**Background**

Builders of camera gimbals need a brushless motor with a built-in angle encoder for each axis of their frames. It holds a balanced camera level against hand shake. They fit it between two arms of their own and drive it from their own controller.

**Goals**

- Carry a camera of up to 1.55 kg in any attitude, its centre of mass up to 50 mm in front of the rotor's mounting face.
- Give 0.18 N m continuously and 0.25 N m in short spells, and reach 480 rpm unloaded at 20 V.
- Turn endlessly, and freely by hand without power, so that users can balance the camera. Cogging stays below 5 mN m.
- Report the absolute angle from switch-on, in steps of 0.1° or finer.
- Run true within 0.1 mm at the rotor.

**Constraints**

- At most 70 mm across, 34 mm high and 210 g, leads aside.
- Rotor arm: four M3 screws on a 25 mm circle.
- Fixed arm: three M3 screws on a 30 mm circle in the end face, or four M3 around the encoder, on a 44 mm circle or a 30 mm square.
- Arm screws enter by up to 4 mm.
- The controller gives three phases of up to 1 A from 11 to 21 V, 20 W at most. It also supplies 3.3 V and reads one pulse-width signal. It limits current and time.
- Leads at least 500 mm long, with plugs that can't put motor voltage on the encoder. Camera cables pass outside the motor.
- Dry use at -20 to 60 °C.
- 3,000 a year, at a middle price: cost matters, but smooth running sells the motor.
- The maker is a small precision engineering firm with its own machining and assembly. Subcontractors offer casting, moulding, presswork, sheet metal, grinding, coating, coil winding and circuit boards.

---

**1. What the camera asks of the motor**

The camera weighs 1.55 × 9.81 = 15.2 N. The continuous 0.18 N m holds it with its centre 0.18 / 15.2 = 12 mm off the axis, which is ample for a balanced camera. The harder load is tilt. With the axis level, the camera hangs 50 mm in front of the rotor face. The first bearing's middle lies 6.7 mm behind that face, so the moment there is 15.2 × 56.7 = 0.86 N m.

**2. No gears, and the rotor outside**

A small motor with a 10:1 gear would give the torque easily. But tooth play shows as a jump in the picture, and the motor's inertia is felt a hundredfold when the camera is balanced by hand. I drive directly.

An inner rotor is the other choice. The stator is 13.5 mm deep from bore to tip. Put outside, within 70 mm and a 1.5 mm wall, it leaves a gap radius of 20 mm, against 26.25 mm with the rotor outside. That is a quarter less torque per ampere-turn. Its roomier slots could win this back only with more copper, and mass is already tight.

**3. Twelve teeth, fourteen poles**

- The core is 52 mm across, with 21 sheets of 0.35 mm electrical steel making 7.35 mm. Teeth are 3.2 mm wide. Two more sheets, magnets to match and a ring 3 mm thick would bring the motor to 226 g, 16 g too much.
- Each tooth carries 165 turns of 0.3 mm wire, four coils to a phase. A coil has 1.23 ohm, so eight in series between two leads give 9.8 ohm.
- At an estimated 1.7 T, a tooth carries 1.7 × 3.2 × 7.35 = 40 µWb. With 660 turns, a distribution factor of 0.97 and 7 pole pairs, that is 0.18 V s/rad a phase. The result is about 615 rpm at 20 V and 1.5 × 0.18 = 0.27 N m/A.
- So 0.18 N m takes 0.67 A, and 0.25 N m takes 0.93 A. In the same room, 200 turns of 0.27 mm wire would have 7.4 ohm a phase. Warm and at 11 V, they would take only 0.68 A and give 0.22 N m.
- The magnets are 8 mm wide on a pole pitch of 11.9 mm at their faces. At two thirds of the pitch, the cogging of their two edges cancels.
- The steel ring behind them is 2.3 mm thick. Half a magnet's width at about 1 T gives 4 × 1 / 2.3 = 1.7 T, which mild steel still carries. A 1 mm wall would be asked for 4 T and would saturate, so the ring thins to 1 mm only beyond the magnets.

**4. Heat without a fan**

A phase has 4.9 ohm, so the rated torque costs 1.5 × 0.67² × 4.9 = 3.3 W. The outside is about 0.0115 m². At 10 W/m²K it warms by 29 K, to 89 °C on the hottest day, if the arms carry off the extra quarter that warm copper costs. The magnets stand 120 °C and the wire 155 °C. The short-spell torque takes 6.4 W and would add about 55 K if it lasted, so the controller must time it. I fit no temperature sensor, which would need more wires.

**5. A solid path for a hanging camera**

Two 15 × 21 × 4 mm ball bearings sit at the ends of the base's hub, 11.4 mm apart. In the tilt case the rear one takes 0.86 / 0.0114 = 75 N and the front one 91 N, against a static rating of about 580 N.

A spring washer is the usual preload, but here the camera would hang on it and bob. Instead the inner rings are bonded to the shaft under a 30 N weight. A shim chosen to fill the gap and a circlip then carry the camera solidly.

The outer rings are lightly pressed and also bonded. At 89 °C the aluminium hub outgrows them by 21 × 11.6e-6 × 69 = 0.017 mm, more than the press. A heavier press would squeeze such thin rings.

**6. The short seat between shaft and cap**

The rotor cap is only 4 mm thick, which leaves 2.3 mm of press seat at 16.5 mm. Its interference is 0.02 to 0.04 mm. Retaining compound backs it up. If the bond alone took the 0.80 N m there, its shear would be 800 / (π × 8.27² × 2.3) = 1.6 MPa, low beside the 15 MPa or more that such compounds reach on steel. A flange on the shaft lies under the cap, so a hanging camera can't draw the cap off.

The shaft is stainless tube with a 12 mm bore, which saves 20 g against a solid one.

**7. End pieces that are mostly pockets**

Base and cap are aluminium with 1 mm floors and 6 mm ribs that lead each arm screw to the hub. The cap's pocket saves about 15 g and makes room for the coils, which dip 0.3 mm below its upper face. Arm screws must stop at 4 mm: in the cap, the fixed hub begins only 0.7 mm further in.

**8. The angle sensor on the axis**

A ring magnet around the shaft would keep the bore open, but no cable needs it. A 6 mm disc magnet in the shaft's end, under a chip on the axis, is smaller. A collar on the base centres the housing, whose bore centres the board. The price is a plugged shaft.

**9. Wires that may be tugged**

All electrics stay on the fixed side, so nothing limits rotation. The phase leads are soldered to a ring-shaped board under the base, and a pull draws that board onto its seat instead of straining the winding. The signal wires carry a cable tie that lies against a flat inside the housing. The two lead plugs have 2.5 and 2 mm pitch and can't be swapped.

**10. Making 3,000 a year**

- **Base, cap, housing:** turned and milled from 6061 bar, then black anodised. Die casting would need three tools, and the fits would still be turned.
- **Sheets:** 63,000 a year with about 0.6 m of cut edge each, or 38 km. That pays for a progressive die, which also pegs the stack together.
- **Ring:** turned from mild steel tube and e-coated.
- **Shaft:** turned from 303 tube; journal and press seat are ground in one holding.
- **Magnet carrier:** turned from aluminium.
- **Boards:** etched FR4.
- **Bought:** bearings, magnets, shim, circlip, screws, wire, connectors, tie.

**Assembly**

1. Press and bond the bearings into the base; let them cure.
2. Solder the leads to the terminal board, thread them through the well, glue the board and pot the well.
3. Coat and wind the core, bond it on the hub, and solder its twelve ends.
4. Press and bond shaft and ring to the cap; bond in the magnets.
5. Guide the rotor in against the magnets' pull; cure the inner rings under the weight.
6. Fit shim, circlip, carrier and sensor magnet.
7. Wire the sensor board, screw it into the housing and tighten the tie.
8. Fit the housing with four M2.5 screws, then the lead plugs. Test resistance, insulation, run-out and speed.

The encoder comes off with four screws. The bearings are bonded, so a worn motor is replaced whole.

**Check against the brief**

- **Size:** met, 63 mm across against 70 and 30.7 mm high against 34.
- **Mass:** not yet shown. At nominal sizes, the fixed side has about 128 g and the rotor 79 g, so 207 g against 210. The core's 0.2 mm height tolerance alone is 1.1 g, and varnish, solder and adhesive come on top. These must be added up before release, and metal taken off the base if they pass 3 g. Core, ring and copper make up most of it.
- **Camera load:** bearings met by calculation; the short cap seat is to be tested for shock.
- **Torque, speed:** speed and continuous torque met by estimate, to be tested: 615 rpm against 480, and 0.67 A of the 1 A allowed. The short-spell torque isn't shown. At 11 V, a winding at 89 °C can take 11 / (1.73 × 4.9 × 1.27) = 1.02 A, so the controller's 1 A sets the limit, at 0.27 N m. The short-spell torque needs 0.93 A of it, which leaves only 7% in hand, on an estimated 1.7 T. The flux with warm magnets and the winding's heat in a spell have to be worked out first.
- **Power:** met with sinusoidal currents of 1 A peak, 0.87 × 21 V × 1 A = 18 W at most, against 20 W.
- **Free, endless turning:** endless turning met; the drag by hand is to be tested.
- **Cogging:** estimated at 1 to 2 mN m against 5, to be tested.
- **Angle steps:** met, 360 / 4096 = 0.09° on the pulse-width signal, against 0.1°.
- **Run-out and temperature range:** to be tested.
- **Leads and plugs:** met, about 600 mm against 500.
- **Arm threads:** met at the rotor, in the end face and on the 44 mm circle, but missed on the 30 mm square. M3 heads 5.7 mm wide would foul a round 39 mm housing by 0.35 mm on the circle and 1.1 mm on the square. Hollows in its wall clear seven heads by 0.25 mm. The eighth, on the square, would sit in the wires' notch, but the 2 mm of wall above the notch stand 1.1 mm in its way down, and the signal wires cross above that screw. The wall must be hollowed there too, and the wires led out beside the screw; the room left inside has to be worked out. An arm around the encoder also needs a slot for the leads, and on the square an opening that follows the hollows, as a round one would run into its screw holes. The end-face threads have no such limits, but they stand a quarter turn apart, not a third; the buyer must still say whether the arm fits that.
- **Dry use:** met; the 1 mm running gap is open and keeps out neither water nor fine dust.
- **Price:** not costed; parts and assembly time must be priced before release.

**One screw under the signal wires**

The model that follows still has the signal wires and a piece of the housing's wall above that screw. Clearing both holds up its release, since it answers a need of the brief.

design.py (build123d, millimetres) builds the pieces and their assembly, and ends with product, the parts list, where each made piece names the folder of its shop programs. Its other words: bodies: what moves as one, the first standing still; joins: how the copies of a body hold; joints: a tree, each at 0 in the pose drawn; cables: drawn only; order: each copy with the way it comes from, and how far; show: about six seconds of the product at work; stands: false if it is held, hung or bolted down; mounted: what a wall, door or bench holds; part_of: the larger machine; in_place: wound, tied or threaded where it sits; carries: the load of its use; yearly: how many are made in a year; spec: the ratings, loads, sizes and flows of such a product; drives: what moves each axis; tools: tool points with their payload; tolerances: datums, sizes and fits that matter, by piece. Part 1 of 2:

FILE: design.py
"""Direct-drive gimbal motor 5208: a 12-slot, 14-pole outrunner with a hollow shaft and a magnetic encoder."""
import math

from build123d import *


# ---- Outside. All heights (_Z, _TOP) count from the rotor face, along the motor's axis.
MOTOR_D = 63
ROTOR_D = 61.6  # cap and ring; it leaves 2.3 of steel behind the magnets
CAP_TOP = 4  # rim of the rotor cap
RING_TOP = 16.8
BASE_Z = 17.8  # the running gap lies between ring and base
BASE_TOP = 22.7
HOUSING_D = 39
HOUSING_TOP = 30.7
CAP_CHAMFER = 0.8
BASE_CHAMFER = 0.5
HOUSING_CHAMFER = 0.4
EDGE = 0.15  # broken edges at the seams
LEAD_IN = 0.3  # chamfer of every seat and spigot
EXIT_ANGLE = 45  # all wires leave on this side

# ---- Mounting faces: M3 threads (ISO 261) for the gimbal's arms, whose screws may enter cap and base by 4 mm
MOUNT_THREAD = 3
BASE_CIRCLE = 44
BASE_SQUARE = 30
HEAD_ROOM_D = 6.2  # hollows in the housing's wall for M3 heads on these two
HOUSING_CIRCLE = 30  # three M3 threads and the four housing screws
CAP_CIRCLE = 25
RIB_W = 6  # ribs that carry the threads
POCKET_R = 2.1  # inside corners of the pockets in base and housing
FLOOR = 1  # under the pockets of cap and base

# ---- Bearings 6702-ZZ (ISO 15, 15 x 21 x 4). Their inner rings are bonded to the shaft while a weight of 30 N on the upper one
# preloads the pair. A shim, chosen to fill the gap, and a circlip then carry the hanging camera solidly.
BEARING_BORE = 15
BEARING_D = 21
BEARING_W = 4
BEARING_INNER_D = 16.8
BEARING_OUTER_BORE = 19.2
BEARING_BALL = 1.6
BEARING_BALLS = 16
LOWER_BEARING_Z = 4.7
UPPER_BEARING_Z = 16.1
SHIM_D, SHIM_T = 17, 0.5  # it bears on the inner ring alone
CIRCLIP_T, CIRCLIP_B, CIRCLIP_GAP = 1, 2.2, 3.3  # DIN 471 15 x 1
CIRCLIP_LUG, CIRCLIP_LUG_W, CIRCLIP_HOLE = 3.6, 3.4, 1.7
SHIM_Z = UPPER_BEARING_Z + BEARING_W
CIRCLIP_Z = SHIM_Z + SHIM_T

# ---- Hollow shaft
SHAFT_D = BEARING_BORE - 0.01  # ground; retaining compound fills the play
SHAFT_BAND = [-0.003, 0.002]
SHAFT_BORE = 12
SHAFT_Z = 0.1  # sunk, so that the gimbal's arm bears on the cap alone
SHAFT_TOP = 22.8
SHAFT_FLANGE_D, SHAFT_FLANGE_T = 18.4, 0.8  # the cap hangs on it
FLANGE_TOP = SHAFT_Z + SHAFT_FLANGE_T
CAP_BORE = 16.5
SHAFT_SEAT_D = CAP_BORE + 0.04  # press fit; its end is the lower bearing's shoulder
GROOVE_D, GROOVE_W = 14.3, 1.1  # DIN 471
GROOVE_TOP = CIRCLIP_Z + CIRCLIP_T
RELIEF_W, RELIEF_DEPTH = 0.8, 0.15  # run-outs for the grinding wheel
SEAT_Z = (FLANGE_TOP + RELIEF_W + CAP_TOP) / 2  # middle of the press seat

# ---- Stator
SLOTS = 12
STATOR_D = 52
SHEET_T = 0.35
SHEETS = 21  # the die counts them to a stack within 0.2 of its height
STACK = SHEETS * SHEET_T
STACK_Z = 6.4
STACK_TOP = STACK_Z + STACK
STATOR_BORE = 25
STATOR_FLAT = 12.05  # from the axis; it clocks the core and carries its torque
STATOR_ANGLE = 22.5  # of the flat and of one tooth
YOKE_D = 29
TOOTH_W = 3.2
TIP_X = 24.4  # underside of a tooth's tip, from the axis
SLOT_OPENING = 1.5
PUNCH_R = 0.3  # corners of the slots
PEGS, PEG_X = 4, 13.8  # half-sheared at the root of every third tooth; they lock each sheet into the one before
PEG_D, PEG_H, PEG_GRIP = 1, 0.2, 0.01
COAT = 0.2  # epoxy on slots and end faces
COAT_BORE = 27.6  # masked for the hub's shoulder
COIL_BUILD = (1.7, 2.5)  # depth of the 165 turns at the tooth's root and at its tip
COIL_BEADS = 14  # ridges of the outer layer, two turns to each
COIL_X = YOKE_D / 2 + COAT
COIL_END = TIP_X - COAT

# ---- Rotor
POLES = 14
AIR_GAP = 0.5
MAGNET_W, MAGNET_H, MAGNET_T = 8, 7.3, 2  # two thirds of the pole pitch wide, so that the cogging of their two edges cancels
MAGNET_TOP = STACK_Z + MAGNET_H
GLUE = 0.05  # the ring's coat and the bond line behind a magnet
RING_BORE = STATOR_D + 2 * (AIR_GAP + MAGNET_T)
RING_SEAT = ROTOR_D - 2  # the ring is thinner beyond the magnets, at both ends
SPIGOT_D = RING_SEAT + 0.03  # press fit; the ring's coat adds as much again
SPIGOT_TOP = STACK_Z - 0.2
COMB_D = RING_BORE - 0.2  # the comb's teeth space the magnets and key them to the cap
COMB_TOP = STACK_Z + 1
COMB_GAP = MAGNET_W + 0.1
CAP_INSIDE = 55
CAP_BEVEL_D, CAP_BEVEL = 28.6, 1.5  # the ribs' ends fall away under the coils
CAP_HUB_D = 21
CAP_POCKET_R = 3.5
CAP_RECESS_D = SHAFT_FLANGE_D + 0.1

# ---- Base
HUB_D = STATOR_BORE - 0.05  # the core is bonded on it
HUB_FLAT = STATOR_FLAT - 0.05
HUB_SHOULDER_D = 27.2
UNDERCUT_W = 0.5  # lets the last sheet seat on the shoulder
HUB_ROOT_D = 27.8
BEARING_SEAT = BEARING_D - 0.01  # 21 K6: a light press that spares the thin rings; they are bonded, as the warm hub grows off them
HUB_BORE = 19.5  # shoulder between the outer rings
CLIP_ROOM_D = 23.3  # the spread circlip needs 22.6
BASE_INSIDE = 59.4
HOUSING_PILOT = 25
COLLAR_D = HOUSING_PILOT - 0.05  # centres the housing, and with it the sensor
COLLAR_TOP = BASE_TOP + 1.6
WELL_X, WELL_L, WELL_W, WELL_R = 28, 4.2, 6.8, 1.3  # the phase leads are potted in it
WELL_WALL = 1.2

# ---- Terminal board: a ring in the base's underside, which joins the coils to each other and to the leads
TERMINAL_SEAT_D, TERMINAL_SEAT_BORE = 61, 48.8
TERMINAL_TOP, TERMINAL_T = 19.3, 1
TERMINAL_Z = TERMINAL_TOP - TERMINAL_T
TERMINAL_PLAY = 0.15  # a side, in its seat and round the four ribs that clock it
PAD_X, PAD_L, PAD_W = 27.4, 3, 1.6  # a pad for each coil, outside the core, where an iron reaches it
PAD_ANGLE = 7.5  # from its tooth
LEAD_HOLE = 0.8  # plated, for a lead's strands

# ---- Encoder
HOUSING_INSIDE = 37
CEILING_Z = 29.7
SCREW_D, SCREW_L, SCREW_HEAD = 2.5, 12, 5.6  # ISO 10642 M2.5 x 12, set with thread lock
SCREW_HOLE = 2.9
SINK_D, SINK_STEP = 6.4, 0.2  # countersinks, under a short cylinder
SCREW_TOP = HOUSING_TOP - SINK_STEP - (SINK_D - SCREW_HEAD) / 2
BOARD_D, BOARD_T = HOUSING_PILOT - 0.1, 1  # the pilot centres it
BOARD_FLAT = 11.4  # edge under the socket's mouth
BOARD_TOP = 25.7
BOARD_Z = BOARD_TOP - BOARD_T
BOARD_CIRCLE = 18.6
BOARD_HOLE = 2.2
BOARD_SCREW_D, BOARD_SCREW_L = 2, 4  # ISO 7045 M2 x 4, non-magnetic, set with thread lock
BOARD_SCREW_HEAD, BOARD_SCREW_HEAD_H = 4, 1.6
BOARD_TAP_DEPTH, BOARD_DRILL_DEPTH = 3.6, 4.2
SIDE_ANGLES = (90, 180, 270)  # from the wire exit: the board's screws and the housing's M3 threads
SENSOR_MAGNET_D, SENSOR_MAGNET_T = 6, 2.5
CARRIER_D = 13.4
CARRIER_PLUG_D = SHAFT_BORE - 0.03  # bonded, so that it doesn't swell the thin shaft
CARRIER_Z = SHAFT_TOP - 2.5
CARRIER_TOP = BOARD_Z - 0.5  # the magnet's face, 1.6 under the chip
CARRIER_POCKET_D = SENSOR_MAGNET_D + 0.06
CARRIER_VENT_D = 3
SOCKET_X, SOCKET_L, SOCKET_W, SOCKET_H = 6.6, 4.2, 5.6, 3.4  # Molex PicoBlade 53261, 3 ways
SOCKET_EARS, SOCKET_WALL, SOCKET_PITCH = 8.9, 0.5, 1.25
BOARD_PLUG_L, BOARD_PLUG_GRIP = 4.4, 0.04  # its friction lock is wider than the socket

# ---- Wires
PHASE_D = 1.5  # 24 AWG silicone
SIGNAL_D = 1  # 28 AWG
WINDING_D = 0.33  # 0.3 copper and its enamel
LEAD_X, LEAD_PITCH = 27.2, 2  # where the phase leads stand in the terminal board
LEAD_RISE = 0.7  # straight above the board, so that they clear the well's edge
LEAD_BEND = 3 * PHASE_D  # radius on which they then turn outward
SLEEVE_T = 0.5  # wall of the heat-shrink and its adhesive, as shrunk
SIGNAL_Z = BOARD_TOP + SOCKET_H / 2
BUNDLE_T = SIGNAL_D + 2 * SLEEVE_T
BUNDLE_W = BUNDLE_T + 2 * SOCKET_PITCH
NOTCH_PLAY = 0.25  # round the sleeve
NOTCH_W = BUNDLE_W + 2 * NOTCH_PLAY
NOTCH_TOP = SIGNAL_Z + BUNDLE_T / 2 + NOTCH_PLAY
SIGNAL_SLEEVE_X, SIGNAL_SLEEVE_L = 13.6, 7
STOP_X = 16.4  # flat behind the notch; the tie's strap lies against it and takes a pull on the signal wires
TIE_W, TIE_T = 2.5, 1
TIE_HEAD_L, TIE_HEAD_W, TIE_HEAD_H = 5, 4.7, 3.6
TIE_X, TIE_HEAD_Y = STOP_X - TIE_W / 2, (BUNDLE_W + TIE_HEAD_H) / 2
NICHE_L, NICHE_W = TIE_HEAD_H + 2 * NOTCH_PLAY, 4  # the tie's head bears on its back, so that the tie can't swing
NICHE_X = TIE_X + (TIE_HEAD_W - NICHE_W) / 2
# The two plugs differ, so that the motor's 20 V can't be put on the sensor.
PHASE_PLUG_W, PHASE_PLUG_H, PHASE_PLUG_L, PHASE_PITCH = 9.8, 4.1, 7.5, 2.5  # JST XHP-3
SIGNAL_PLUG_W, SIGNAL_PLUG_H, SIGNAL_PLUG_L, SIGNAL_PITCH = 7.8, 3.8, 6.85, 2  # JST PHR-3


def polar(radius, angle, z=0):
    return Vector(radius * math.cos(math.radians(angle)), radius * math.sin(math.radians(angle)), z)


BASE_HOLES = [polar(BASE_CIRCLE / 2, 90 * k) for k in range(4)] + [polar(BASE_SQUARE / math.sqrt(2), 45 + 90 * k) for k in range(4)]
SCREW_HOLES = [polar(HOUSING_CIRCLE / 2, 90 * k) for k in range(4)]
HOUSING_HOLES = [polar(HOUSING_CIRCLE / 2, EXIT_ANGLE + a) for a in SIDE_ANGLES]
BOARD_HOLES = [polar(BOARD_CIRCLE / 2, EXIT_ANGLE + a) for a in SIDE_ANGLES]
CAP_HOLES = [polar(CAP_CIRCLE / 2, 90 * k) for k in range(4)]
TERMINAL_NOTCHES = BASE_HOLES[:4]
LEAD_HOLES = [polar(LEAD_X, EXIT_ANGLE) + polar(k * LEAD_PITCH, EXIT_ANGLE + 90) for k in (-1, 0, 1)]
PEG_PLACES = [polar(PEG_X, 360 / SLOTS + k * 360 / PEGS) for k in range(PEGS)]

# ---- Half sections of the turned pieces, as (diameter, height)
CAP_SECTION = [
    (CAP_RECESS_D, 0), (ROTOR_D - 2 * CAP_CHAMFER, 0), (ROTOR_D, CAP_CHAMFER), (ROTOR_D, CAP_TOP - EDGE), (ROTOR_D - 2 * EDGE, CAP_TOP),
    (SPIGOT_D, CAP_TOP), (SPIGOT_D, SPIGOT_TOP - LEAD_IN), (SPIGOT_D - 2 * LEAD_IN, SPIGOT_TOP), (COMB_D, SPIGOT_TOP), (COMB_D, COMB_TOP),
    (CAP_INSIDE, COMB_TOP), (CAP_INSIDE, CAP_TOP), (CAP_BORE, CAP_TOP), (CAP_BORE, FLANGE_TOP + LEAD_IN),
    (CAP_BORE + 2 * LEAD_IN, FLANGE_TOP), (CAP_RECESS_D, FLANGE_TOP)]
RING_SECTION = [
    (RING_SEAT + 2 * LEAD_IN, CAP_TOP), (ROTOR_D - 2 * EDGE, CAP_TOP), (ROTOR_D, CAP_TOP + EDGE), (ROTOR_D, RING_TOP - EDGE),
    (ROTOR_D - 2 * EDGE, RING_TOP), (RING_SEAT + 2 * EDGE, RING_TOP), (RING_SEAT, RING_TOP - EDGE), (RING_SEAT, MAGNET_TOP + LEAD_IN),
    (RING_BORE + 2 * LEAD_IN, MAGNET_TOP + LEAD_IN), (RING_BORE, MAGNET_TOP), (RING_BORE, STACK_Z), (RING_SEAT, STACK_Z), (RING_SEAT, CAP_TOP + LEAD_IN)]
SHAFT_SECTION = [
    (SHAFT_BORE + 2 * LEAD_IN, SHAFT_Z), (SHAFT_FLANGE_D, SHAFT_Z), (SHAFT_FLANGE_D, FLANGE_TOP),
    (SHAFT_SEAT_D - 2 * RELIEF_DEPTH, FLANGE_TOP), (SHAFT_SEAT_D - 2 * RELIEF_DEPTH, FLANGE_TOP + RELIEF_W), (SHAFT_SEAT_D, FLANGE_TOP + RELIEF_W),
    (SHAFT_SEAT_D, LOWER_BEARING_Z - 2 * LEAD_IN), (SHAFT_SEAT_D - LEAD_IN, LOWER_BEARING_Z),
    (SHAFT_D - 2 * RELIEF_DEPTH, LOWER_BEARING_Z), (SHAFT_D - 2 * RELIEF_DEPTH, LOWER_BEARING_Z + RELIEF_W), (SHAFT_D, LOWER_BEARING_Z + RELIEF_W),
    (SHAFT_D, GROOVE_TOP - GROOVE_W), (GROOVE_D, GROOVE_TOP - GROOVE_W), (GROOVE_D, GROOVE_TOP), (SHAFT_D, GROOVE_TOP),
    (SHAFT_D, SHAFT_TOP - LEAD_IN), (SHAFT_D - 2 * LEAD_IN, SHAFT_TOP), (SHAFT_BORE + 2 * LEAD_IN, SHAFT_TOP), (SHAFT_BORE, SHAFT_TOP - LEAD_IN), (SHAFT_BORE, SHAFT_Z + LEAD_IN)]
BASE_SECTION = [
    (BEARING_SEAT + 2 * LEAD_IN, LOWER_BEARING_Z), (HUB_D - 2 * LEAD_IN, LOWER_BEARING_Z), (HUB_D, LOWER_BEARING_Z + LEAD_IN),
    (HUB_D, STACK_TOP - UNDERCUT_W), (HUB_D - 2 * RELIEF_DEPTH, STACK_TOP - UNDERCUT_W), (HUB_D - 2 * RELIEF_DEPTH, STACK_TOP),
    (HUB_SHOULDER_D, STACK_TOP), (HUB_SHOULDER_D, BASE_Z), (MOTOR_D - 2 * EDGE, BASE_Z), (MOTOR_D, BASE_Z + EDGE),
    (MOTOR_D, BASE_TOP - BASE_CHAMFER), (MOTOR_D - 2 * BASE_CHAMFER, BASE_TOP), (COLLAR_D, BASE_TOP), (COLLAR_D, COLLAR_TOP - LEAD_IN),
    (COLLAR_D - 2 * LEAD_IN, COLLAR_TOP), (CLIP_ROOM_D, COLLAR_TOP), (CLIP_ROOM_D, SHIM_Z), (BEARING_SEAT + 2 * LEAD_IN, SHIM_Z),
    (BEARING_SEAT, SHIM_Z - LEAD_IN), (BEARING_SEAT, UPPER_BEARING_Z), (HUB_BORE, UPPER_BEARING_Z), (HUB_BORE, LOWER_BEARING_Z + BEARING_W),
    (BEARING_SEAT, LOWER_BEARING_Z + BEARING_W), (BEARING_SEAT, LOWER_BEARING_Z + LEAD_IN)]
HOUSING_SECTION = [
    (HOUSING_PILOT + 2 * LEAD_IN, BASE_TOP), (HOUSING_D - 2 * EDGE, BASE_TOP), (HOUSING_D, BASE_TOP + EDGE), (HOUSING_D, HOUSING_TOP - HOUSING_CHAMFER),
    (HOUSING_D - 2 * HOUSING_CHAMFER, HOUSING_TOP), (0, HOUSING_TOP), (0, BOARD_TOP), (HOUSING_PILOT, BOARD_TOP), (HOUSING_PILOT, BASE_TOP + LEAD_IN)]
CARRIER_SECTION = [
    (CARRIER_VENT_D, CARRIER_Z), (CARRIER_PLUG_D - 2 * LEAD_IN, CARRIER_Z), (CARRIER_PLUG_D, CARRIER_Z + LEAD_IN), (CARRIER_PLUG_D, SHAFT_TOP),
    (CARRIER_D, SHAFT_TOP), (CARRIER_D, CARRIER_TOP - LEAD_IN), (CARRIER_D - 2 * LEAD_IN, CARRIER_TOP), (CARRIER_POCKET_D + 2 * LEAD_IN, CARRIER_TOP),
    (CARRIER_POCKET_D, CARRIER_TOP - LEAD_IN), (CARRIER_POCKET_D, CARRIER_TOP - SENSOR_MAGNET_T), (CARRIER_VENT_D, CARRIER_TOP - SENSOR_MAGNET_T)]


# ---- Sketches that several features share
def half_section(points):
    with BuildSketch(Plane.XZ) as section:
        Polygon(*[(d / 2, z) for d, z in points], align=None)
    return section.sketch


def sharp_corners(sketch):
    """The vertices at which the outline has a kink."""
    ends = [(edge @ t, edge % t) for edge in sketch.edges() for t in (0, 1)]
    ways = lambda vertex: [way for at, way in ends if (at - Vector(vertex)).length < 0.001]
    return [v for v in sketch.vertices() if Vector.cross(*ways(v)).length > 0.01]


def star_pocket(inside_d, hub_d, holes, corner):
    """The room between a hub and a rim, less a rib from the hub to each threaded hole."""
    with BuildSketch() as pocket:
        Circle(inside_d / 2)
        Circle(hub_d / 2, mode=Mode.SUBTRACT)
        for hole in holes:
            SlotCenterPoint(hole * 0.5, hole, RIB_W, mode=Mode.SUBTRACT)
        fillet(sharp_corners(pocket), corner)
    return pocket.sketch


def base_pocket():
    """The rib on the wires' side widens and runs on to the rim, as the wall of the leads' well."""
    hole, rim = polar(BASE_SQUARE / math.sqrt(2), EXIT_ANGLE), polar(MOTOR_D / 2, EXIT_ANGLE)
    with BuildSketch() as pocket:
        add(star_pocket(BASE_INSIDE, HUB_ROOT_D, BASE_HOLES, POCKET_R))
        SlotCenterPoint((hole + rim) * 0.5, hole, WELL_W + 2 * WELL_WALL, mode=Mode.SUBTRACT)
        fillet(sharp_corners(pocket), POCKET_R)
    return pocket.sketch


def well_outline():
    with BuildSketch() as well:
        with PolarLocations(WELL_X, 1, start_angle=EXIT_ANGLE):
            RectangleRounded(WELL_L, WELL_W, WELL_R)
    return well.sketch


def terminal_outline(play):
    """The terminal board's seat, less that play; the ends of four ribs stand in it."""
    with BuildSketch() as ring:
        Circle(TERMINAL_SEAT_D / 2 - play)
        Circle(TERMINAL_SEAT_BORE / 2 + play, mode=Mode.SUBTRACT)
        with Locations(TERMINAL_NOTCHES):
            Circle(RIB_W / 2 + TERMINAL_PLAY, mode=Mode.SUBTRACT)
    return ring.sketch


def cap_pocket():
    return star_pocket(CAP_INSIDE, CAP_HUB_D, CAP_HOLES, CAP_POCKET_R)


def housing_pocket():
    """The inside of the cup, less a rib from the wall to each screw; between the two ribs at the wire exit the wall is flat."""
    with BuildSketch() as pocket:
        Circle(HOUSING_INSIDE / 2)
        with PolarLocations(STOP_X, 1, start_angle=EXIT_ANGLE):
            Rectangle(RIB_W, 2 * STOP_X - RIB_W, align=(Align.MAX, Align.CENTER))
            Rectangle(RIB_W, 2 * STOP_X - RIB_W, align=(Align.MIN, Align.CENTER), mode=Mode.SUBTRACT)
        for hole in SCREW_HOLES + BOARD_HOLES:
            wall = hole.normalized() * (HOUSING_D + RIB_W) / 2
            SlotCenterPoint((hole + wall) * 0.5, hole, RIB_W, mode=Mode.SUBTRACT)
        fillet(sharp_corners(pocket), POCKET_R)
    return pocket.sketch


def core_outline():
    """Yoke and twelve T-shaped teeth; one tooth points along x."""
    with BuildSketch() as core:
        with PolarLocations(0, SLOTS):
            Rectangle(STATOR_D / 2, TOOTH_W, align=(Align.MIN, Align.CENTER))
        with PolarLocations(TIP_X, SLOTS):
            Rectangle(STATOR_D / 2 - TIP_X + 1, 2 * TIP_X * math.tan(math.pi / SLOTS) - 1, align=(Align.MIN, Align.CENTER))
        with PolarLocations(TIP_X, SLOTS, start_angle=180 / SLOTS):
            Rectangle(STATOR_D / 2 - YOKE_D / 2, SLOT_OPENING, mode=Mode.SUBTRACT)
        Circle(YOKE_D / 2)
        Circle(STATOR_D / 2, mode=Mode.INTERSECT)
        fillet([v for v in core.vertices() if math.hypot(v.X, v.Y) < STATOR_D / 2 - 0.1], PUNCH_R)
    return core.sketch


# ---- Made pieces
def make_base():
    with BuildPart() as base:
        revolve(half_section(BASE_SECTION), Axis.Z)
        with BuildSketch(Plane.XY.offset(BASE_Z)):  # ribbed underside
            add(base_pocket())
        extrude(amount=BASE_TOP - FLOOR - BASE_Z, mode=Mode.SUBTRACT)
        with BuildSketch(Plane.XY.offset(LOWER_BEARING_Z)):  # flat for the core
            with PolarLocations(HUB_FLAT, 1, start_angle=STATOR_ANGLE):
                Rectangle(HUB_D / 2 - HUB_FLAT, HUB_D, align=(Align.MIN, Align.CENTER))
        extrude(amount=STACK_TOP - LOWER_BEARING_Z, mode=Mode.SUBTRACT)
        with BuildSketch(Plane.XY.offset(BASE_Z)):  # seat for the terminal board
            add(terminal_outline(0))
        extrude(amount=TERMINAL_TOP - BASE_Z, mode=Mode.SUBTRACT)
        revolve(half_section([(TERMINAL_SEAT_D, BASE_Z), (TERMINAL_SEAT_D + 2 * LEAD_IN, BASE_Z), (TERMINAL_SEAT_D, BASE_Z + LEAD_IN)]), Axis.Z, mode=Mode.SUBTRACT)
        with BuildSketch(Plane.XY.offset(TERMINAL_TOP)):  # well for the phase leads
            add(well_outline())
        extrude(amount=BASE_TOP - TERMINAL_TOP, mode=Mode.SUBTRACT)
        with Locations(BASE_HOLES):
            Hole(MOUNT_THREAD / 2)
        with Locations(SCREW_HOLES):
            Hole(SCREW_D / 2)
    return base.part


def make_lamination():
    with BuildPart() as sheet:
        with BuildSketch(mode=Mode.PRIVATE) as bore:
            Circle(STATOR_BORE / 2)
            with Locations((STATOR_FLAT, 0)):
                Rectangle(STATOR_BORE, STATOR_BORE, align=(Align.MIN, Align.CENTER), mode=Mode.SUBTRACT)
        with BuildSketch():
            add(core_outline())
            add(bore.sketch, mode=Mode.SUBTRACT)
        extrude(amount=SHEET_T)
        with BuildSketch():  # pegs below
            with Locations(PEG_PLACES):
                Circle((PEG_D + PEG_GRIP) / 2)
        extrude(amount=-PEG_H)
        with Locations([p + (0, 0, SHEET_T) for p in PEG_PLACES]):  # their pits above
            Hole(PEG_D / 2, depth=PEG_H)
    return sheet.part


def make_rotor_cap():
    with BuildPart() as cap:
        revolve(half_section(CAP_SECTION), Axis.Z)
        with BuildSketch(Plane.XY.offset(FLOOR)):  # room for the coils
            add(cap_pocket())
        extrude(amount=CAP_TOP - FLOOR, mode=Mode.SUBTRACT)
        revolve(half_section([(CAP_BEVEL_D, CAP_TOP), (CAP_BEVEL_D + 2 * CAP_BEVEL, CAP_TOP - CAP_BEVEL), (CAP_BEVEL_D + 2 * CAP_BEVEL, CAP_TOP)]), Axis.Z, mode=Mode.SUBTRACT)
        with BuildSketch(Plane.XY.offset(STACK_Z)):  # a seat in the comb for each magnet
            with PolarLocations(CAP_INSIDE / 2, POLES):
                Rectangle(MAGNET_T, COMB_GAP)
        extrude(amount=COMB_TOP - STACK_Z, mode=Mode.SUBTRACT)
        with Locations(CAP_HOLES):
            Hole(MOUNT_THREAD / 2)
    return cap.part


def make_rotor_ring():
    with BuildPart() as ring:
        revolve(half_section(RING_SECTION), Axis.Z)
    return ring.part


def make_shaft():
    with BuildPart() as shaft:
        revolve(half_section(SHAFT_SECTION), Axis.Z)
    return shaft.part


def make_magnet_carrier():
    with BuildPart() as carrier:
        revolve(half_section(CARRIER_SECTION), Axis.Z)
    return carrier.part


def make_encoder_housing():
    with BuildPart() as housing:
        revolve(half_section(HOUSING_SECTION), Axis.Z)
        with BuildSketch(Plane.XY.offset(BASE_TOP)):
            add(housing_pocket())
        extrude(amount=CEILING_Z - BASE_TOP, mode=Mode.SUBTRACT)
        with BuildSketch(Plane.XY.offset(BASE_TOP)):  # niche for the tie's head
            with Locations(Rot(0, 0, EXIT_ANGLE) * Pos(NICHE_X, TIE_HEAD_Y)):
                SlotCenterToCenter(NICHE_L, NICHE_W, rotation=90)
        extrude(amount=CEILING_Z - BASE_TOP, mode=Mode.SUBTRACT)
        with BuildSketch(Plane.XY.offset(BASE_TOP)):  # notch for the signal wires
            with PolarLocations(HOUSING_INSIDE / 2, 1, start_angle=EXIT_ANGLE):
                Rectangle(RIB_W, NOTCH_W)
        extrude(amount=NOTCH_TOP - BASE_TOP, mode=Mode.SUBTRACT)
        with Locations(Plane.XY.offset(HOUSING_TOP - SINK_STEP)):
            with Locations(SCREW_HOLES):
                CounterSinkHole(SCREW_HOLE / 2, SINK_D / 2, counter_sink_angle=90)
        with Locations(BASE_HOLES[:4] + BASE_HOLES[5:]):  # hollows for the arm's screw heads; the eighth, through the wall above the notch, is still to come with the wires' new way out
            Hole(HEAD_ROOM_D / 2)
        with Locations(HOUSING_HOLES):
            Hole(MOUNT_THREAD / 2)
        with BuildSketch(Plane.XY.offset(BOARD_TOP)):  # blind threads for the board
            with Locations(BOARD_HOLES):
                Circle(BOARD_SCREW_D / 2)
        extrude(amount=BOARD_TAP_DEPTH, mode=Mode.SUBTRACT)
        with BuildSketch(Plane.XY.offset(BOARD_TOP)):  # their tap drill goes deeper
            with Locations(BOARD_HOLES):
                Circle(0.8 * BOARD_SCREW_D / 2)
        extrude(amount=BOARD_DRILL_DEPTH, mode=Mode.SUBTRACT)
    return housing.part


def make_sensor_board():
    """The bare board; x points to the wire exit, and the AS5048A stands on its origin."""
    with BuildPart() as board:
        with BuildSketch():
            Circle(BOARD_D / 2)
            with Locations((BOARD_FLAT, 0)):
                Rectangle(BOARD_D, BOARD_D, align=(Align.MIN, Align.CENTER), mode=Mode.SUBTRACT)
            with Locations([polar(BOARD_CIRCLE / 2, a) for a in SIDE_ANGLES]):
                Circle(BOARD_HOLE / 2, mode=Mode.SUBTRACT)
        extrude(amount=BOARD_T)
    return board.part


def make_terminal_board():
    """The bare board; its pads lie on the underside, toward the coils."""
    with BuildPart() as board:
        extrude(terminal_outline(TERMINAL_PLAY), amount=TERMINAL_T)
        with Locations(LEAD_HOLES):
            Hole(LEAD_HOLE / 2)
    return board.part


# ---- Laid on in place
def make_core_insulation():
    with BuildPart() as coat:
        with BuildSketch(Plane.XY.offset(-COAT)):
            add(core_outline())
            offset(amount=COAT)
            Circle(STATOR_D / 2 - COAT / 2, mode=Mode.INTERSECT)  # the tips' faces take only the winding's varnish
            Circle(COAT_BORE / 2, mode=Mode.SUBTRACT)
            with Locations(PEG_PLACES):
                Circle((PEG_D + COAT) / 2, mode=Mode.SUBTRACT)
        extrude(amount=STACK + 2 * COAT)
        extrude(core_outline(), amount=STACK, dir=(0, 0, 1), mode=Mode.SUBTRACT)
    return coat.part


def coil_section():
    """The turns on one side of a tooth: x along the tooth, y away from its coat."""
    step = (COIL_END - COIL_X) / COIL_BEADS
    low, high = COIL_BUILD
    depth = [min(low + k * step * math.tan(math.pi / SLOTS), high) for k in range(COIL_BEADS)]
    ridge = [Vector(COIL_X + k * step, d - 0.1) for k, d in enumerate(depth)] + [Vector(COIL_END - 0.1, (high - step) * k / 3) for k in (3, 2, 1, 0)]
    with BuildSketch() as section:
        with BuildLine():
            for a, b in zip(ridge, ridge[1:]):
                SagittaArc(a, b, 0.1)
            Polyline(ridge[-1], (COIL_X, 0), ridge[0])
        make_face()
    return section.sketch


def make_coil():
    """About the middle of a tooth that points along x."""
    side, end = TOOTH_W / 2 + COAT, STACK / 2 + COAT
    with BuildPart() as coil:
        extrude(Pos(0, side, 0) * coil_section(), amount=end, dir=(0, 0, 1))
        revolve(Pos(0, side, end) * coil_section(), Axis((0, side, end), (1, 0, 0)), 90)
        extrude(Pos(0, 0, end) * Rot(90, 0, 0) * coil_section(), amount=side, dir=(0, 1, 0))
        mirror(about=Plane.XZ)
        mirror(about=Plane.XY)
    return coil.part


# ---- Bought pieces
def make_pole_magnet():
    with BuildPart() as magnet:
        with BuildSketch():
            Circle(RING_BORE / 2 - GLUE)
            Circle(RING_BORE / 2 - MAGNET_T, mode=Mode.SUBTRACT)
            Rectangle(RING_BORE, MAGNET_W, align=(Align.MIN, Align.CENTER), mode=Mode.INTERSECT)
        extrude(amount=MAGNET_H)
        chamfer(magnet.edges().filter_by(Axis.Z), 0.2)
    return magnet.part


def make_sensor_magnet():
    with BuildPart() as magnet:
        Cylinder(SENSOR_MAGNET_D / 2, SENSOR_MAGNET_T, align=(Align.CENTER, Align.CENTER, Align.MIN))
        chamfer(magnet.edges().filter_by(GeomType.CIRCLE), 0.15)
    return magnet.part


def bearing_ring(bore, outside, race):
    """A ring's section, with a raceway for balls of that size."""
    with BuildSketch(Plane.XZ) as section:
        with Locations(((bore + outside) / 4, BEARING_W / 2)):
            Rectangle((outside - bore) / 2, BEARING_W)
        chamfer(section.vertices(), 0.15)
        with Locations(((BEARING_BORE + BEARING_D) / 4, BEARING_W / 2)):
            Circle(race / 2, mode=Mode.SUBTRACT)
    return section.sketch


def make_bearing_outer():
    with BuildPart() as ring:  # shields and balls are one solid with the outer ring
        revolve(bearing_ring(BEARING_OUTER_BORE, BEARING_D, BEARING_BALL - 0.2), Axis.Z)
        with BuildSketch(Plane.XZ):
            with Locations([(BEARING_INNER_D / 2 + 0.05, z) for z in (0.4, BEARING_W - 0.4)]):
                Rectangle((BEARING_OUTER_BORE - BEARING_INNER_D) / 2, 0.3, align=(Align.MIN, Align.CENTER))
        revolve(axis=Axis.Z)
        with Locations((0, 0, BEARING_W / 2)):
            with PolarLocations((BEARING_BORE + BEARING_D) / 4, BEARING_BALLS, start_angle=180 / BEARING_BALLS):
                Sphere(BEARING_BALL / 2, rotation=(0, 90, 0))
    return ring.part


def make_bearing_inner():
    with BuildPart() as ring:
        revolve(bearing_ring(BEARING_BORE, BEARING_INNER_D, BEARING_BALL + 0.04), Axis.Z)
    return ring.part


def make_shim():
    with BuildPart() as shim:
        with BuildSketch():
            Circle(SHIM_D / 2)
            Circle(BEARING_BORE / 2 + 0.03, mode=Mode.SUBTRACT)
        extrude(amount=SHIM_T)
    return shim.part


def make_circlip():
    inner, across = GROOVE_D / 2, (CIRCLIP_GAP + CIRCLIP_LUG_W) / 2
    down = math.sqrt((inner + CIRCLIP_LUG - CIRCLIP_HOLE) ** 2 - across**2)
    with BuildPart() as clip:
        with BuildSketch() as flat:
            with Locations((0, 0.2 * CIRCLIP_B)):
                Circle(inner + 0.8 * CIRCLIP_B)
            with Locations((-across, -0.6 * inner), (across, -0.6 * inner)):
                Rectangle(CIRCLIP_LUG_W, inner + CIRCLIP_LUG, align=(Align.CENTER, Align.MAX))
            Circle(inner + CIRCLIP_LUG, mode=Mode.INTERSECT)
            Circle(inner, mode=Mode.SUBTRACT)
            Rectangle(CIRCLIP_GAP, inner + 2 * CIRCLIP_LUG, align=(Align.CENTER, Align.MAX), mode=Mode.SUBTRACT)
            fillet(flat.vertices(), 0.15 * CIRCLIP_B)
            with Locations((-across, -down), (across, -down)):
                Circle(CIRCLIP_HOLE / 2, mode=Mode.SUBTRACT)
        extrude(amount=CIRCLIP_T)
    return clip.part


def make_housing_screw():
    with BuildPart() as screw:
        revolve(half_section([(0, 0), (SCREW_HEAD, 0), (SCREW_D, (SCREW_D - SCREW_HEAD) / 2), (SCREW_D, 0.3 - SCREW_L), (SCREW_D - 0.6, -SCREW_L), (0, -SCREW_L)]), Axis.Z)
        with BuildSketch():
            RegularPolygon(0.75, 6, major_radius=False)
        extrude(amount=-1.1, mode=Mode.SUBTRACT)
    return screw.part


def make_board_screw():
    with BuildPart() as screw:
        Cylinder(BOARD_SCREW_HEAD / 2, BOARD_SCREW_HEAD_H, align=(Align.CENTER, Align.CENTER, Align.MIN))
        fillet(screw.edges().sort_by(Axis.Z)[-1], 0.85)
        Cylinder(BOARD_SCREW_D / 2, BOARD_SCREW_L, align=(Align.CENTER, Align.CENTER, Align.MAX))
        chamfer(screw.edges().sort_by(Axis.Z)[0], 0.24)
        with BuildSketch(Plane.XY.offset(BOARD_SCREW_HEAD_H)):
            Rectangle(2, 0.5)
            Rectangle(0.5, 2)
        extrude(amount=-0.95, mode=Mode.SUBTRACT)
    return screw.part


def make_board_socket():
    """It stands on z = 0 and opens toward +x."""
    with BuildPart() as socket:
        Box(SOCKET_L, SOCKET_W, SOCKET_H, align=(Align.MIN, Align.CENTER, Align.MIN))
        with Locations((SOCKET_L / 2, 0, 0)):  # solder ears
            Box(SOCKET_L / 2, SOCKET_EARS, 0.25, align=(Align.CENTER, Align.CENTER, Align.MIN))
        with GridLocations(0, SOCKET_PITCH, 1, 3):  # solder tails
            Box(1.2, 0.3, 0.25, align=(Align.MAX, Align.CENTER, Align.MIN))
        with Locations((2 * SOCKET_WALL, 0, SOCKET_H / 2)):
            Box(SOCKET_L, SOCKET_W - 2 * SOCKET_WALL, SOCKET_H - 2 * SOCKET_WALL, align=(Align.MIN, Align.CENTER, Align.CENTER), mode=Mode.SUBTRACT)
    return socket.part


def make_board_plug():
    """Its nose lies at x = 0, its wires on z = 0."""
    with BuildPart() as plug:
        Box(BOARD_PLUG_L, SOCKET_W - 2 * SOCKET_WALL + BOARD_PLUG_GRIP, SOCKET_H - 2 * SOCKET_WALL, align=(Align.MIN, Align.CENTER, Align.CENTER))
        chamfer(plug.faces().sort_by(Axis.X)[0].edges(), LEAD_IN)
        with Locations((BOARD_PLUG_L, 0, 0)):  # grip
            Box(0.8, SOCKET_W, SOCKET_H - SOCKET_WALL, align=(Align.MAX, Align.CENTER, Align.CENTER))
        with BuildSketch(Plane.YZ.offset(BOARD_PLUG_L)):
            with GridLocations(SOCKET_PITCH, 0, 3, 1):
                Circle(SIGNAL_D / 2)
        extrude(amount=-1, mode=Mode.SUBTRACT)
    return plug.part


def lead_plug(length, width, height, pitch, wire_d, keys):
    """It lies on z = 0; the wires enter at x = 0."""
    with BuildPart() as plug:
        Box(length, width - 1.5, height, align=(Align.MIN, Align.CENTER, Align.MIN))
        chamfer(plug.faces().sort_by(Axis.X)[-1].edges(), LEAD_IN)
        Box(1, width, height, align=(Align.MIN, Align.CENTER, Align.MIN))  # flange
        with Locations([(1, k * pitch, height) for k in keys]):
            Box(length - 2, 0.9, 0.7, align=(Align.MIN, Align.CENTER, Align.MIN))
        for x, size in ((0, wire_d + 0.3), (length, 0.9)):  # ways for the wires and for the pins
            with Locations([(x, k * pitch, height / 2) for k in (-1, 0, 1)]):
                Box(4, size, size, mode=Mode.SUBTRACT)
    return plug.part


def make_phase_plug():
    return lead_plug(PHASE_PLUG_L, PHASE_PLUG_W, PHASE_PLUG_H, PHASE_PITCH, PHASE_D, (-1, 1))


def make_signal_plug():
    return lead_plug(SIGNAL_PLUG_L, SIGNAL_PLUG_W, SIGNAL_PLUG_H, SIGNAL_PITCH, SIGNAL_D, (0,))


def make_signal_sleeve():
    """Round the three signal wires, along x."""
    with BuildPart() as sleeve:
        with BuildSketch(Plane.YZ):
            SlotOverall(BUNDLE_W, BUNDLE_T)
            SlotCenterToCenter(2 * SOCKET_PITCH, SIGNAL_D, mode=Mode.SUBTRACT)
        extrude(amount=SIGNAL_SLEEVE_L)
    return sleeve.part


def make_cable_tie():
    """Drawn tight round the signal sleeve, which runs along x; its tail is cut flush."""
    with BuildPart() as tie:
        with Locations((0, TIE_HEAD_Y, -TIE_T)):
            Box(TIE_HEAD_W, TIE_HEAD_H, TIE_HEAD_L)
        fillet(tie.edges().filter_by(Axis.Y), TIE_T)
        with BuildSketch(Plane.YZ):
            SlotCenterToCenter(2 * SOCKET_PITCH, BUNDLE_T + 2 * TIE_T)
            SlotCenterToCenter(2 * SOCKET_PITCH, BUNDLE_T - 0.04, mode=Mode.SUBTRACT)
        extrude(amount=TIE_W / 2, both=True)
    return tie.part


def make_lead_potting():
    """It fills the well from the terminal board to the base's face, and keeps bending away from the leads' solder."""
    with BuildPart() as potting:
        extrude(well_outline(), amount=BASE_TOP - TERMINAL_TOP)
        with BuildSketch(Plane.XY.offset(LEAD_RISE), mode=Mode.PRIVATE) as leads:
            with Locations(LEAD_HOLES):
                Circle(PHASE_D / 2)
        extrude(leads.sketch, amount=-LEAD_RISE, mode=Mode.SUBTRACT)
        revolve(leads.sketch, Axis(polar(LEAD_X + LEAD_BEND, EXIT_ANGLE, LEAD_RISE), polar(1, EXIT_ANGLE + 90)), 90, mode=Mode.SUBTRACT)
    return potting.part


# ---- Places
EXIT = Rot(0, 0, EXIT_ANGLE)
TOOTH_ANGLES = [STATOR_ANGLE + (k - 1) * 360 / SLOTS for k in range(SLOTS)]
PAD_ANGLES = [a + PAD_ANGLE for a in TOOTH_ANGLES]
POLE_ANGLES = [k * 360 / POLES for k in range(POLES)]

PHASE_SWEEPS = [
    [(24.3, 20.9, 24.4), (28.5, 21.6, 24.3), (34, 21.3, 23.4), (42, 20.5, 23.3), (50, 21, 22.8), (66, 26.5, 22)],
    [(23.2, 22.4, 24.7), (27, 23.1, 25.1), (32, 23.8, 25.8), (38, 25.3, 26.4), (44, 26.8, 27.4), (50, 27.6, 27.9), (66, 29.6, 26)],
    [(22, 24.4, 25), (27, 27.6, 25.9), (35, 29.6, 27.5), (42, 30.3, 28.6), (50, 31, 29.5), (66, 32.6, 26.6)]]
SIGNAL_SWEEP = [(21, 21, 26.6), (26, 24.2, 27.2), (32, 24.6, 28.6), (38, 22.3, 28.1), (44, 21, 26.7), (50, 21, 25.8), (64, 25, 26)]
SIGNAL_LAY, PHASE_LAY = 9.6, 70  # length of one twist
LAY_RUN_IN, FAN_OUT = 7, 14  # from side by side to twisted, and from twisted to a plug's pitch
HANK_X, HANK_Y, HANK_PITCH, HANK_TURNS = 82, 8, 5.9, 3.5
PHASE_HANK_R, SIGNAL_HANK_R = 23.7, 21
PHASE_PLUG_PLACE = Pos(63, -15.5, 0) * Rot(0, 0, 180)
SIGNAL_PLUG_PLACE = Pos(63, -26.5, 0) * Rot(0, 0, 180)


def on(place, x, y, z):
    return (place * Pos(x, y, z)).position


def hank(radius, bottom):
    steps = round(8 * HANK_TURNS)
    return [Vector(HANK_X, HANK_Y) + polar(radius, 90 - 45 * k, bottom + (steps - k) * HANK_PITCH / 8) for k in range(steps)]


def eased(run, length):
    return 0.5 - 0.5 * math.cos(math.pi * min(run / length, 1))


def twisted(centre, ways, d, lay, start_pitch, end_pitch, step):
    """Three wires laid left-handed about a line; they start side by side or already laid, and fan out to a plug's pitch."""
    line = Edge.make_spline([Vector(p) for p in centre], [Vector(w) for w in ways], scale=False)
    length, strands = line.length, ([], [], [])
    runs = [length * i / round(length / step) for i in range(round(length / step) + 1)]
    turned = [0]
    for a, b in zip(runs, runs[1:]):
        turned.append(turned[-1] + (b - a) / lay * eased((a + b) / 2, LAY_RUN_IN) * eased(length - (a + b) / 2, 2 * FAN_OUT))
    for run, turns in zip(runs, turned):
        at, ahead = line.position_at(run / length), line.tangent_at(run / length)
        side = Vector(0, 0, 1).cross(ahead).normalized()
        first, last = (1 - eased(run, LAY_RUN_IN)) * bool(start_pitch), 1 - eased(length - run, FAN_OUT)
        turn = -2 * math.pi * turns * round(turned[-1]) / turned[-1]
        for k, strand in zip((-1, 0, 1), strands):
            laid = complex(math.sin(k * 2 * math.pi / 3), math.cos(k * 2 * math.pi / 3)) * 0.59 * d
            spot = (laid * (1 - first - last) + k * (start_pitch * first + end_pitch * last)) * complex(math.cos(turn), math.sin(turn))
            strand.append(at + side * spot.real + ahead.cross(side) * spot.imag)
    return strands


def wire(d, finish, points):
    """A cable on the stator, running smoothly through the points."""
    points = [Vector(p) for p in points]
    legs = [(b - a).normalized() / (b - a).length for a, b in zip(points, points[1:])]
    ways = [legs[0], *(a + b for a, b in zip(legs, legs[1:])), legs[-1]]
    return {"d": d, "finish": finish, "through": [["stator", [round(v, 2) for v in p], [round(v, 3) for v in w.normalized()]] for p, w in zip(points, ways)]}


def phase_leads():
    tail = [on(PHASE_PLUG_PLACE, x, 0, PHASE_PLUG_H / 2) for x in (-FAN_OUT, 0)]
    strands = twisted(hank(PHASE_HANK_R, PHASE_PLUG_H / 2) + tail, ((1, 0, 0), (-1, 0, 0)), PHASE_D, PHASE_LAY, 0, PHASE_PITCH, PHASE_LAY / 10)
    bend = [polar(LEAD_BEND * (1 - math.cos(a)), EXIT_ANGLE, TERMINAL_TOP + LEAD_RISE + LEAD_BEND * math.sin(a)) for a in map(math.radians, (0, 25, 50))]
    rise = [Vector(0, 0, TERMINAL_TOP), *bend]
    return [wire(PHASE_D, "black rubber", [*(hole + p for p in rise), *sweep, *strand, on(PHASE_PLUG_PLACE, 2, k * PHASE_PITCH, PHASE_PLUG_H / 2)])
            for k, hole, sweep, strand in zip((-1, 0, 1), LEAD_HOLES, PHASE_SWEEPS, strands)]


def signal_wires():
    mouth = polar(SIGNAL_SLEEVE_X + SIGNAL_SLEEVE_L, EXIT_ANGLE, SIGNAL_Z)
    tail = [on(SIGNAL_PLUG_PLACE, -FAN_OUT, -3, SIGNAL_PLUG_H / 2 + 1.5), on(SIGNAL_PLUG_PLACE, 0, 0, SIGNAL_PLUG_H / 2)]
    centre = [mouth, *SIGNAL_SWEEP, *hank(SIGNAL_HANK_R, (PHASE_PLUG_H + HANK_PITCH) / 2), *tail]
    strands = twisted(centre, (polar(1, EXIT_ANGLE), (-1, 0, 0)), SIGNAL_D, SIGNAL_LAY, SOCKET_PITCH, SIGNAL_PITCH, SIGNAL_LAY / 6)
    back = SOCKET_X + 2 * SOCKET_WALL + BOARD_PLUG_L - 1
    return [wire(SIGNAL_D, colour + " plastic", [on(EXIT, back, k * SOCKET_PITCH, SIGNAL_Z), on(EXIT, SIGNAL_SLEEVE_X, k * SOCKET_PITCH, SIGNAL_Z), *strand,
                                                 on(SIGNAL_PLUG_PLACE, 2, k * SIGNAL_PITCH, SIGNAL_PLUG_H / 2)]) for k, colour, strand in zip((-1, 0, 1), ("black", "red", "white"), strands)]


# The winding, on teeth 1 to 12: A a b B C c a A B b c C (small letters are wound the other way).
# Two neighbouring teeth are wound from one wire, the odd one first; its ends are soldered to the pads above them. The terminal
# board leads each phase from its lead through one pair, and then through the opposite pair, to the star point, each from start to finish.
PHASE_TEETH = ((1, 2, 7, 8), (5, 6, 11, 12), (3, 4, 9, 10))
WIRE_Z = STACK_TOP + 1.8  # where an end leaves its coil
YOKE_WIRE_Z = STACK_TOP + COAT + WINDING_D  # the link within a pair


def winding_wires():
    on_pad = TERMINAL_Z - WINDING_D / 2
    ends = [[polar(COIL_END - 0.3, a - 2, WIRE_Z), polar(COIL_END + 0.6, a - 1, WIRE_Z + 0.5), polar(PAD_X - PAD_L / 4, a, on_pad), polar(PAD_X, a, on_pad)] for a in PAD_ANGLES]
    links = [[polar(COIL_X + 1.5, a + t, YOKE_WIRE_Z) for t in (10, 20)] for a in TOOTH_ANGLES[0::2]]
    return [wire(WINDING_D, "copper", points) for points in ends + links]

if __name__ == "__main__":
    lamination, coil, pole_magnet = make_lamination(), make_coil(), make_pole_magnet()
    bearing_outer, bearing_inner = make_bearing_outer(), make_bearing_inner()
    housing_screw, board_screw = make_housing_screw(), make_board_screw()
    assembly = Compound(children=[
        Location() * make_base(),  # Base-1
        *[Pos(0, 0, STACK_Z + k * SHEET_T) * Rot(0, 0, STATOR_ANGLE) * lamination for k in range(SHEETS)],  # Lamination
        Pos(0, 0, STACK_Z) * Rot(0, 0, STATOR_ANGLE) * make_core_insulation(),  # Core insulation-1
        *[Pos(0, 0, STACK_Z + STACK / 2) * Rot(0, 0, a) * coil for a in TOOTH_ANGLES],  # Coil
        Pos(0, 0, TERMINAL_Z) * make_terminal_board(),  # Terminal board-1
        Pos(0, 0, TERMINAL_TOP) * make_lead_potting(),  # Lead potting-1
        *[Pos(0, 0, z) * bearing_outer for z in (LOWER_BEARING_Z, UPPER_BEARING_Z)],  # Bearing outer ring
        *[Pos(0, 0, z) * bearing_inner for z in (LOWER_BEARING_Z, UPPER_BEARING_Z)],  # Bearing inner ring
        Location() * make_rotor_cap(),  # Rotor cap-1
        Location() * make_rotor_ring(),  # Rotor ring-1
        *[Pos(0, 0, STACK_Z) * Rot(0, 0, a) * pole_magnet for a in POLE_ANGLES[0::2]],  # North magnet
        *[Pos(0, 0, STACK_Z) * Rot(0, 0, a) * pole_magnet for a in POLE_ANGLES[1::2]],  # South magnet
        Location() * make_shaft(),  # Shaft-1
        Pos(0, 0, SHIM_Z) * make_shim(),  # Shim-1
        Pos(0, 0, CIRCLIP_Z) * make_circlip(),  # Circlip-1
        Location() * make_magnet_carrier(),  # Magnet carrier-1
        Pos(0, 0, CARRIER_TOP - SENSOR_MAGNET_T) * make_sensor_magnet(),  # Sensor magnet-1
        Location() * make_encoder_housing(),  # Encoder housing-1
        EXIT * Pos(0, 0, BOARD_Z) * make_sensor_board(),  # Sensor board-1
        EXIT * Pos(SOCKET_X, 0, BOARD_TOP) * make_board_socket(),  # Board socket-1
        EXIT * Pos(SOCKET_X + 2 * SOCKET_WALL, 0, SIGNAL_Z) * make_board_plug(),  # Board plug-1
        EXIT * Pos(SIGNAL_SLEEVE_X, 0, SIGNAL_Z) * make_signal_sleeve(),  # Signal sleeve-1
        EXIT * Pos(TIE_X, 0, SIGNAL_Z) * make_cable_tie(),  # Cable tie-1
        *[Pos(p.X, p.Y, BOARD_Z) * Rot(180, 0, 0) * board_screw for p in BOARD_HOLES],  # Board screw
        *[Pos(p.X, p.Y, SCREW_TOP) * housing_screw for p in SCREW_HOLES],  # Housing screw
        PHASE_PLUG_PLACE * make_phase_plug(),  # Phase plug-1
        SIGNAL_PLUG_PLACE * make_signal_plug(),  # Signal plug-1
    ])


def copies(name, count):
    return [f"{name}-{k + 1}" for k in range(count)]


ALUMINIUM = "aluminium 6061-T6"
ANODISED = "black anodised"
BEARING = "ball bearing 6702-ZZ, 15 x 21 x 4"
ARC_MAGNET = "neodymium arc magnet N35H 8 x 7.3 x 2, nickel-plated"
POLE_MAGNETS = copies("North magnet", POLES // 2) + copies("South magnet", POLES // 2)
BOARD_CONNECTOR = "Molex PicoBlade 1.25 mm, 3 ways, 1 A"
UP, DOWN = [0, 0, 1], [0, 0, -1]
OUTWARD = list(polar(1, EXIT_ANGLE))

product = {
    "name": "Brushless gimbal motor 5208 with hollow shaft and magnetic encoder",
    "yearly": 3000,
    "part_of": "camera gimbal",
    "stands": False,
    "mounted": ["Encoder housing-1"],
    "pieces": {
        "Base": {"folder": "base", "material": ALUMINIUM, "finish": ANODISED},
        "Lamination": {"folder": "lamination", "material": "electrical steel M270-35A", "finish": "steel"},
        "Rotor cap": {"folder": "rotor_cap", "material": ALUMINIUM, "finish": ANODISED},
        "Rotor ring": {"folder": "rotor_ring", "material": "mild steel S235", "finish": "black paint"},
        "Shaft": {"folder": "shaft", "material": "stainless steel 303", "finish": "stainless steel"},
        "Magnet carrier": {"folder": "magnet_carrier", "material": ALUMINIUM, "finish": "aluminium"},
        "Encoder housing": {"folder": "encoder_housing", "material": ALUMINIUM, "finish": ANODISED},
        "Sensor board": {"folder": "sensor_board", "material": "FR4", "finish": "green plastic"},
        "Terminal board": {"folder": "terminal_board", "material": "FR4", "finish": "black plastic"},
        # Powder, wire and potting compound are bought; the maker coats, winds and pots in place
        "Core insulation": {"bought": "epoxy resin insulating powder, fused 0.2 mm thick", "material": "epoxy resin", "finish": "#5f7f35 plastic", "grams": 1.3},
        "Coil": {"bought": "enamelled copper winding wire 0.3 mm, class F, 5.05 m: 165 turns, 1.23 ohm", "material": "copper", "finish": "copper", "grams": 3.2},
        "Lead potting": {"bought": "neutral-cure silicone potting resin, black", "material": "silicone resin", "finish": "black plastic", "grams": 0.09},
        "Signal sleeve": {"bought": "heat-shrink sleeve 3.2 mm, 2:1, adhesive-lined", "material": "polyolefin", "finish": "black plastic", "grams": 0.04},
        "Cable tie": {"bought": "nylon cable tie, 2.5 wide, 80 N, closed round a flat bundle and cut flush", "material": "pa66", "finish": "black plastic", "grams": 0.13},
        "Bearing outer ring": {"bought": BEARING, "material": "bearing steel", "finish": "ground steel", "grams": 2.1},
        "Bearing inner ring": {"bought": BEARING, "material": "bearing steel", "finish": "ground steel", "grams": 1.3},
        "North magnet": {"bought": ARC_MAGNET + ", north inward", "material": "neodymium", "finish": "nickel", "grams": 0.85},
        "South magnet": {"bought": ARC_MAGNET + ", south inward", "material": "neodymium", "finish": "nickel", "grams": 0.85},
        "Sensor magnet": {"bought": "neodymium disc magnet N35H 6 x 2.5, magnetised across its diameter", "material": "neodymium", "finish": "nickel", "grams": 0.53},
        "Shim": {"bought": "precision shim ring for a bearing's inner ring, 15 x 17 x 0.5, in steps of 0.02", "material": "stainless steel 304", "finish": "stainless steel", "grams": 0.19},
        "Circlip": {"bought": "shaft circlip DIN 471 15 x 1, groove 14.3 x 1.1", "material": "spring steel", "finish": "blackened spring steel", "grams": 0.718},
        "Housing screw": {"bought": "ISO10642 M2.5x12", "finish": "blackened steel"},
        "Board screw": {"bought": "ISO7045 M2x4", "material": "stainless steel 304", "finish": "stainless steel"},
        "Board socket": {"bought": "socket 53261-0371, " + BOARD_CONNECTOR, "material": "nylon", "finish": "#e8dfc8 plastic", "grams": 0.15},
        "Board plug": {"bought": "plug 51021-0300, " + BOARD_CONNECTOR, "material": "nylon", "finish": "white plastic", "grams": 0.08},
        "Phase plug": {"bought": "plug JST XHP-3 with crimp contacts, 2.5 mm pitch, 3 ways, 3 A", "material": "nylon", "finish": "black plastic", "grams": 0.4},
        "Signal plug": {"bought": "plug JST PHR-3 with crimp contacts, 2 mm pitch, 3 ways, 2 A", "material": "nylon", "finish": "white plastic", "grams": 0.25},
    },
    "bodies": {
        "stator": ["Base-1"],
        "rotor": ["Rotor cap-1", "Rotor ring-1", *POLE_MAGNETS, "Shaft-1", *copies("Bearing inner ring", 2),
                  "Shim-1", "Circlip-1", "Magnet carrier-1", "Sensor magnet-1"],
    },
    "joins": [
        *[[sheet, "Base-1", "glue"] for sheet in copies("Lamination", SHEETS - 2)],  # the last two lie over the undercut
        *[[f"Lamination-{k + 1}", f"Lamination-{k}", "press"] for k in range(1, SHEETS)],  # pegs in pits
        *[["Core insulation-1", f"Lamination-{k}", "glue"] for k in (1, SHEETS)],  # fused to every sheet
        *[[coil_name, "Core insulation-1", "glue"] for coil_name in copies("Coil", SLOTS)],  # wound tight and varnished
        ["Terminal board-1", "Base-1", "glue"],  # a pull on the phase leads draws it onto its seat
        ["Lead potting-1", "Base-1", "glue"],
        ["Lead potting-1", "Terminal board-1", "glue"],
        *[[ring, "Base-1", "press"] for ring in copies("Bearing outer ring", 2)],
        *[[ring, "Base-1", "glue"] for ring in copies("Bearing outer ring", 2)],  # retaining compound for 150 C, with activator, cured before the rotor goes in
        *[[ring, "Shaft-1", "glue"] for ring in copies("Bearing inner ring", 2)],
        ["Shaft-1", "Rotor cap-1", "press"],
        ["Shaft-1", "Rotor cap-1", "glue"],  # retaining compound for 150 C, with activator, on seat and flange; they carry the camera's tilting moment
        ["Rotor ring-1", "Rotor cap-1", "press"],
        ["Rotor ring-1", "Rotor cap-1", "glue"],  # retaining compound, which also seals the seam
        *[[magnet, seat, "glue"] for magnet in POLE_MAGNETS for seat in ("Rotor ring-1", "Rotor cap-1")],
        ["Circlip-1", "Shaft-1", "snap"],
        ["Magnet carrier-1", "Shaft-1", "glue"],
        ["Sensor magnet-1", "Magnet carrier-1", "glue"],
        ["Board socket-1", "Sensor board-1", "solder"],
        ["Board plug-1", "Board socket-1", "press"],  # a friction lock that unplugs by hand
        ["Cable tie-1", "Signal sleeve-1", "tie"],
    ],
    # The shaft's short seat stays tight in the warm cap; close seats and a close journal centre the bonded bearings.
    "tolerances": {
        "Base": {"features": [{"at": [BEARING_SEAT / 2, 0, z + BEARING_W / 2], "size": "H6"} for z in (LOWER_BEARING_Z, UPPER_BEARING_Z)]},
        "Rotor cap": {"features": [{"at": [CAP_BORE / 2, 0, SEAT_Z], "size": "H6"}]},
        "Shaft": {"features": [{"at": [SHAFT_SEAT_D / 2, 0, SEAT_Z], "size": "h5"},
                               {"at": [SHAFT_D / 2, 0, UPPER_BEARING_Z], "size": SHAFT_BAND}]},
    },
    "joints": [{"name": "rotor", "type": "hinge", "on": "stator", "moves": "rotor", "at": [0, 0, STACK_Z + STACK / 2], "axis": UP}],
    "drives": [{"joint": "rotor", "by": ["Coil-1", "North magnet-1"], "rated": 0.18, "peak": 0.25, "speed": 2880, "brake": False}],
    "tools": [{"on": "Rotor cap-1", "at": [0, 0, 0], "payload_kg": 1.55}],
    "carries": [{"on": ["Rotor cap-1"], "newtons": 15.2}],
    # Motor rail: the gimbal's controller, 11 to 21 V (3 to 5 cells), 1 A a phase. Phase plug, three 24 AWG leads (3.5 A),
    #   terminal board, four coils a phase, the board's star track: 9.8 ohm between two leads. The rated torque takes
    #   0.67 A and 3.3 W, which the case sheds for good; 1 A is for short spells, timed by the controller's thermal model.
    # Sensor rail: the controller's 3.3 V, 15 mA. Signal plug, red (3.3 V) and black (ground) wires, board plug and socket,
    #   AS5048A; its pulse-width angle returns on the white wire.
    # There is no brake, fan or stop button: the controller limits and cuts the current. No cable crosses the joint.
    "cables": [*phase_leads(), *signal_wires(), *winding_wires()],
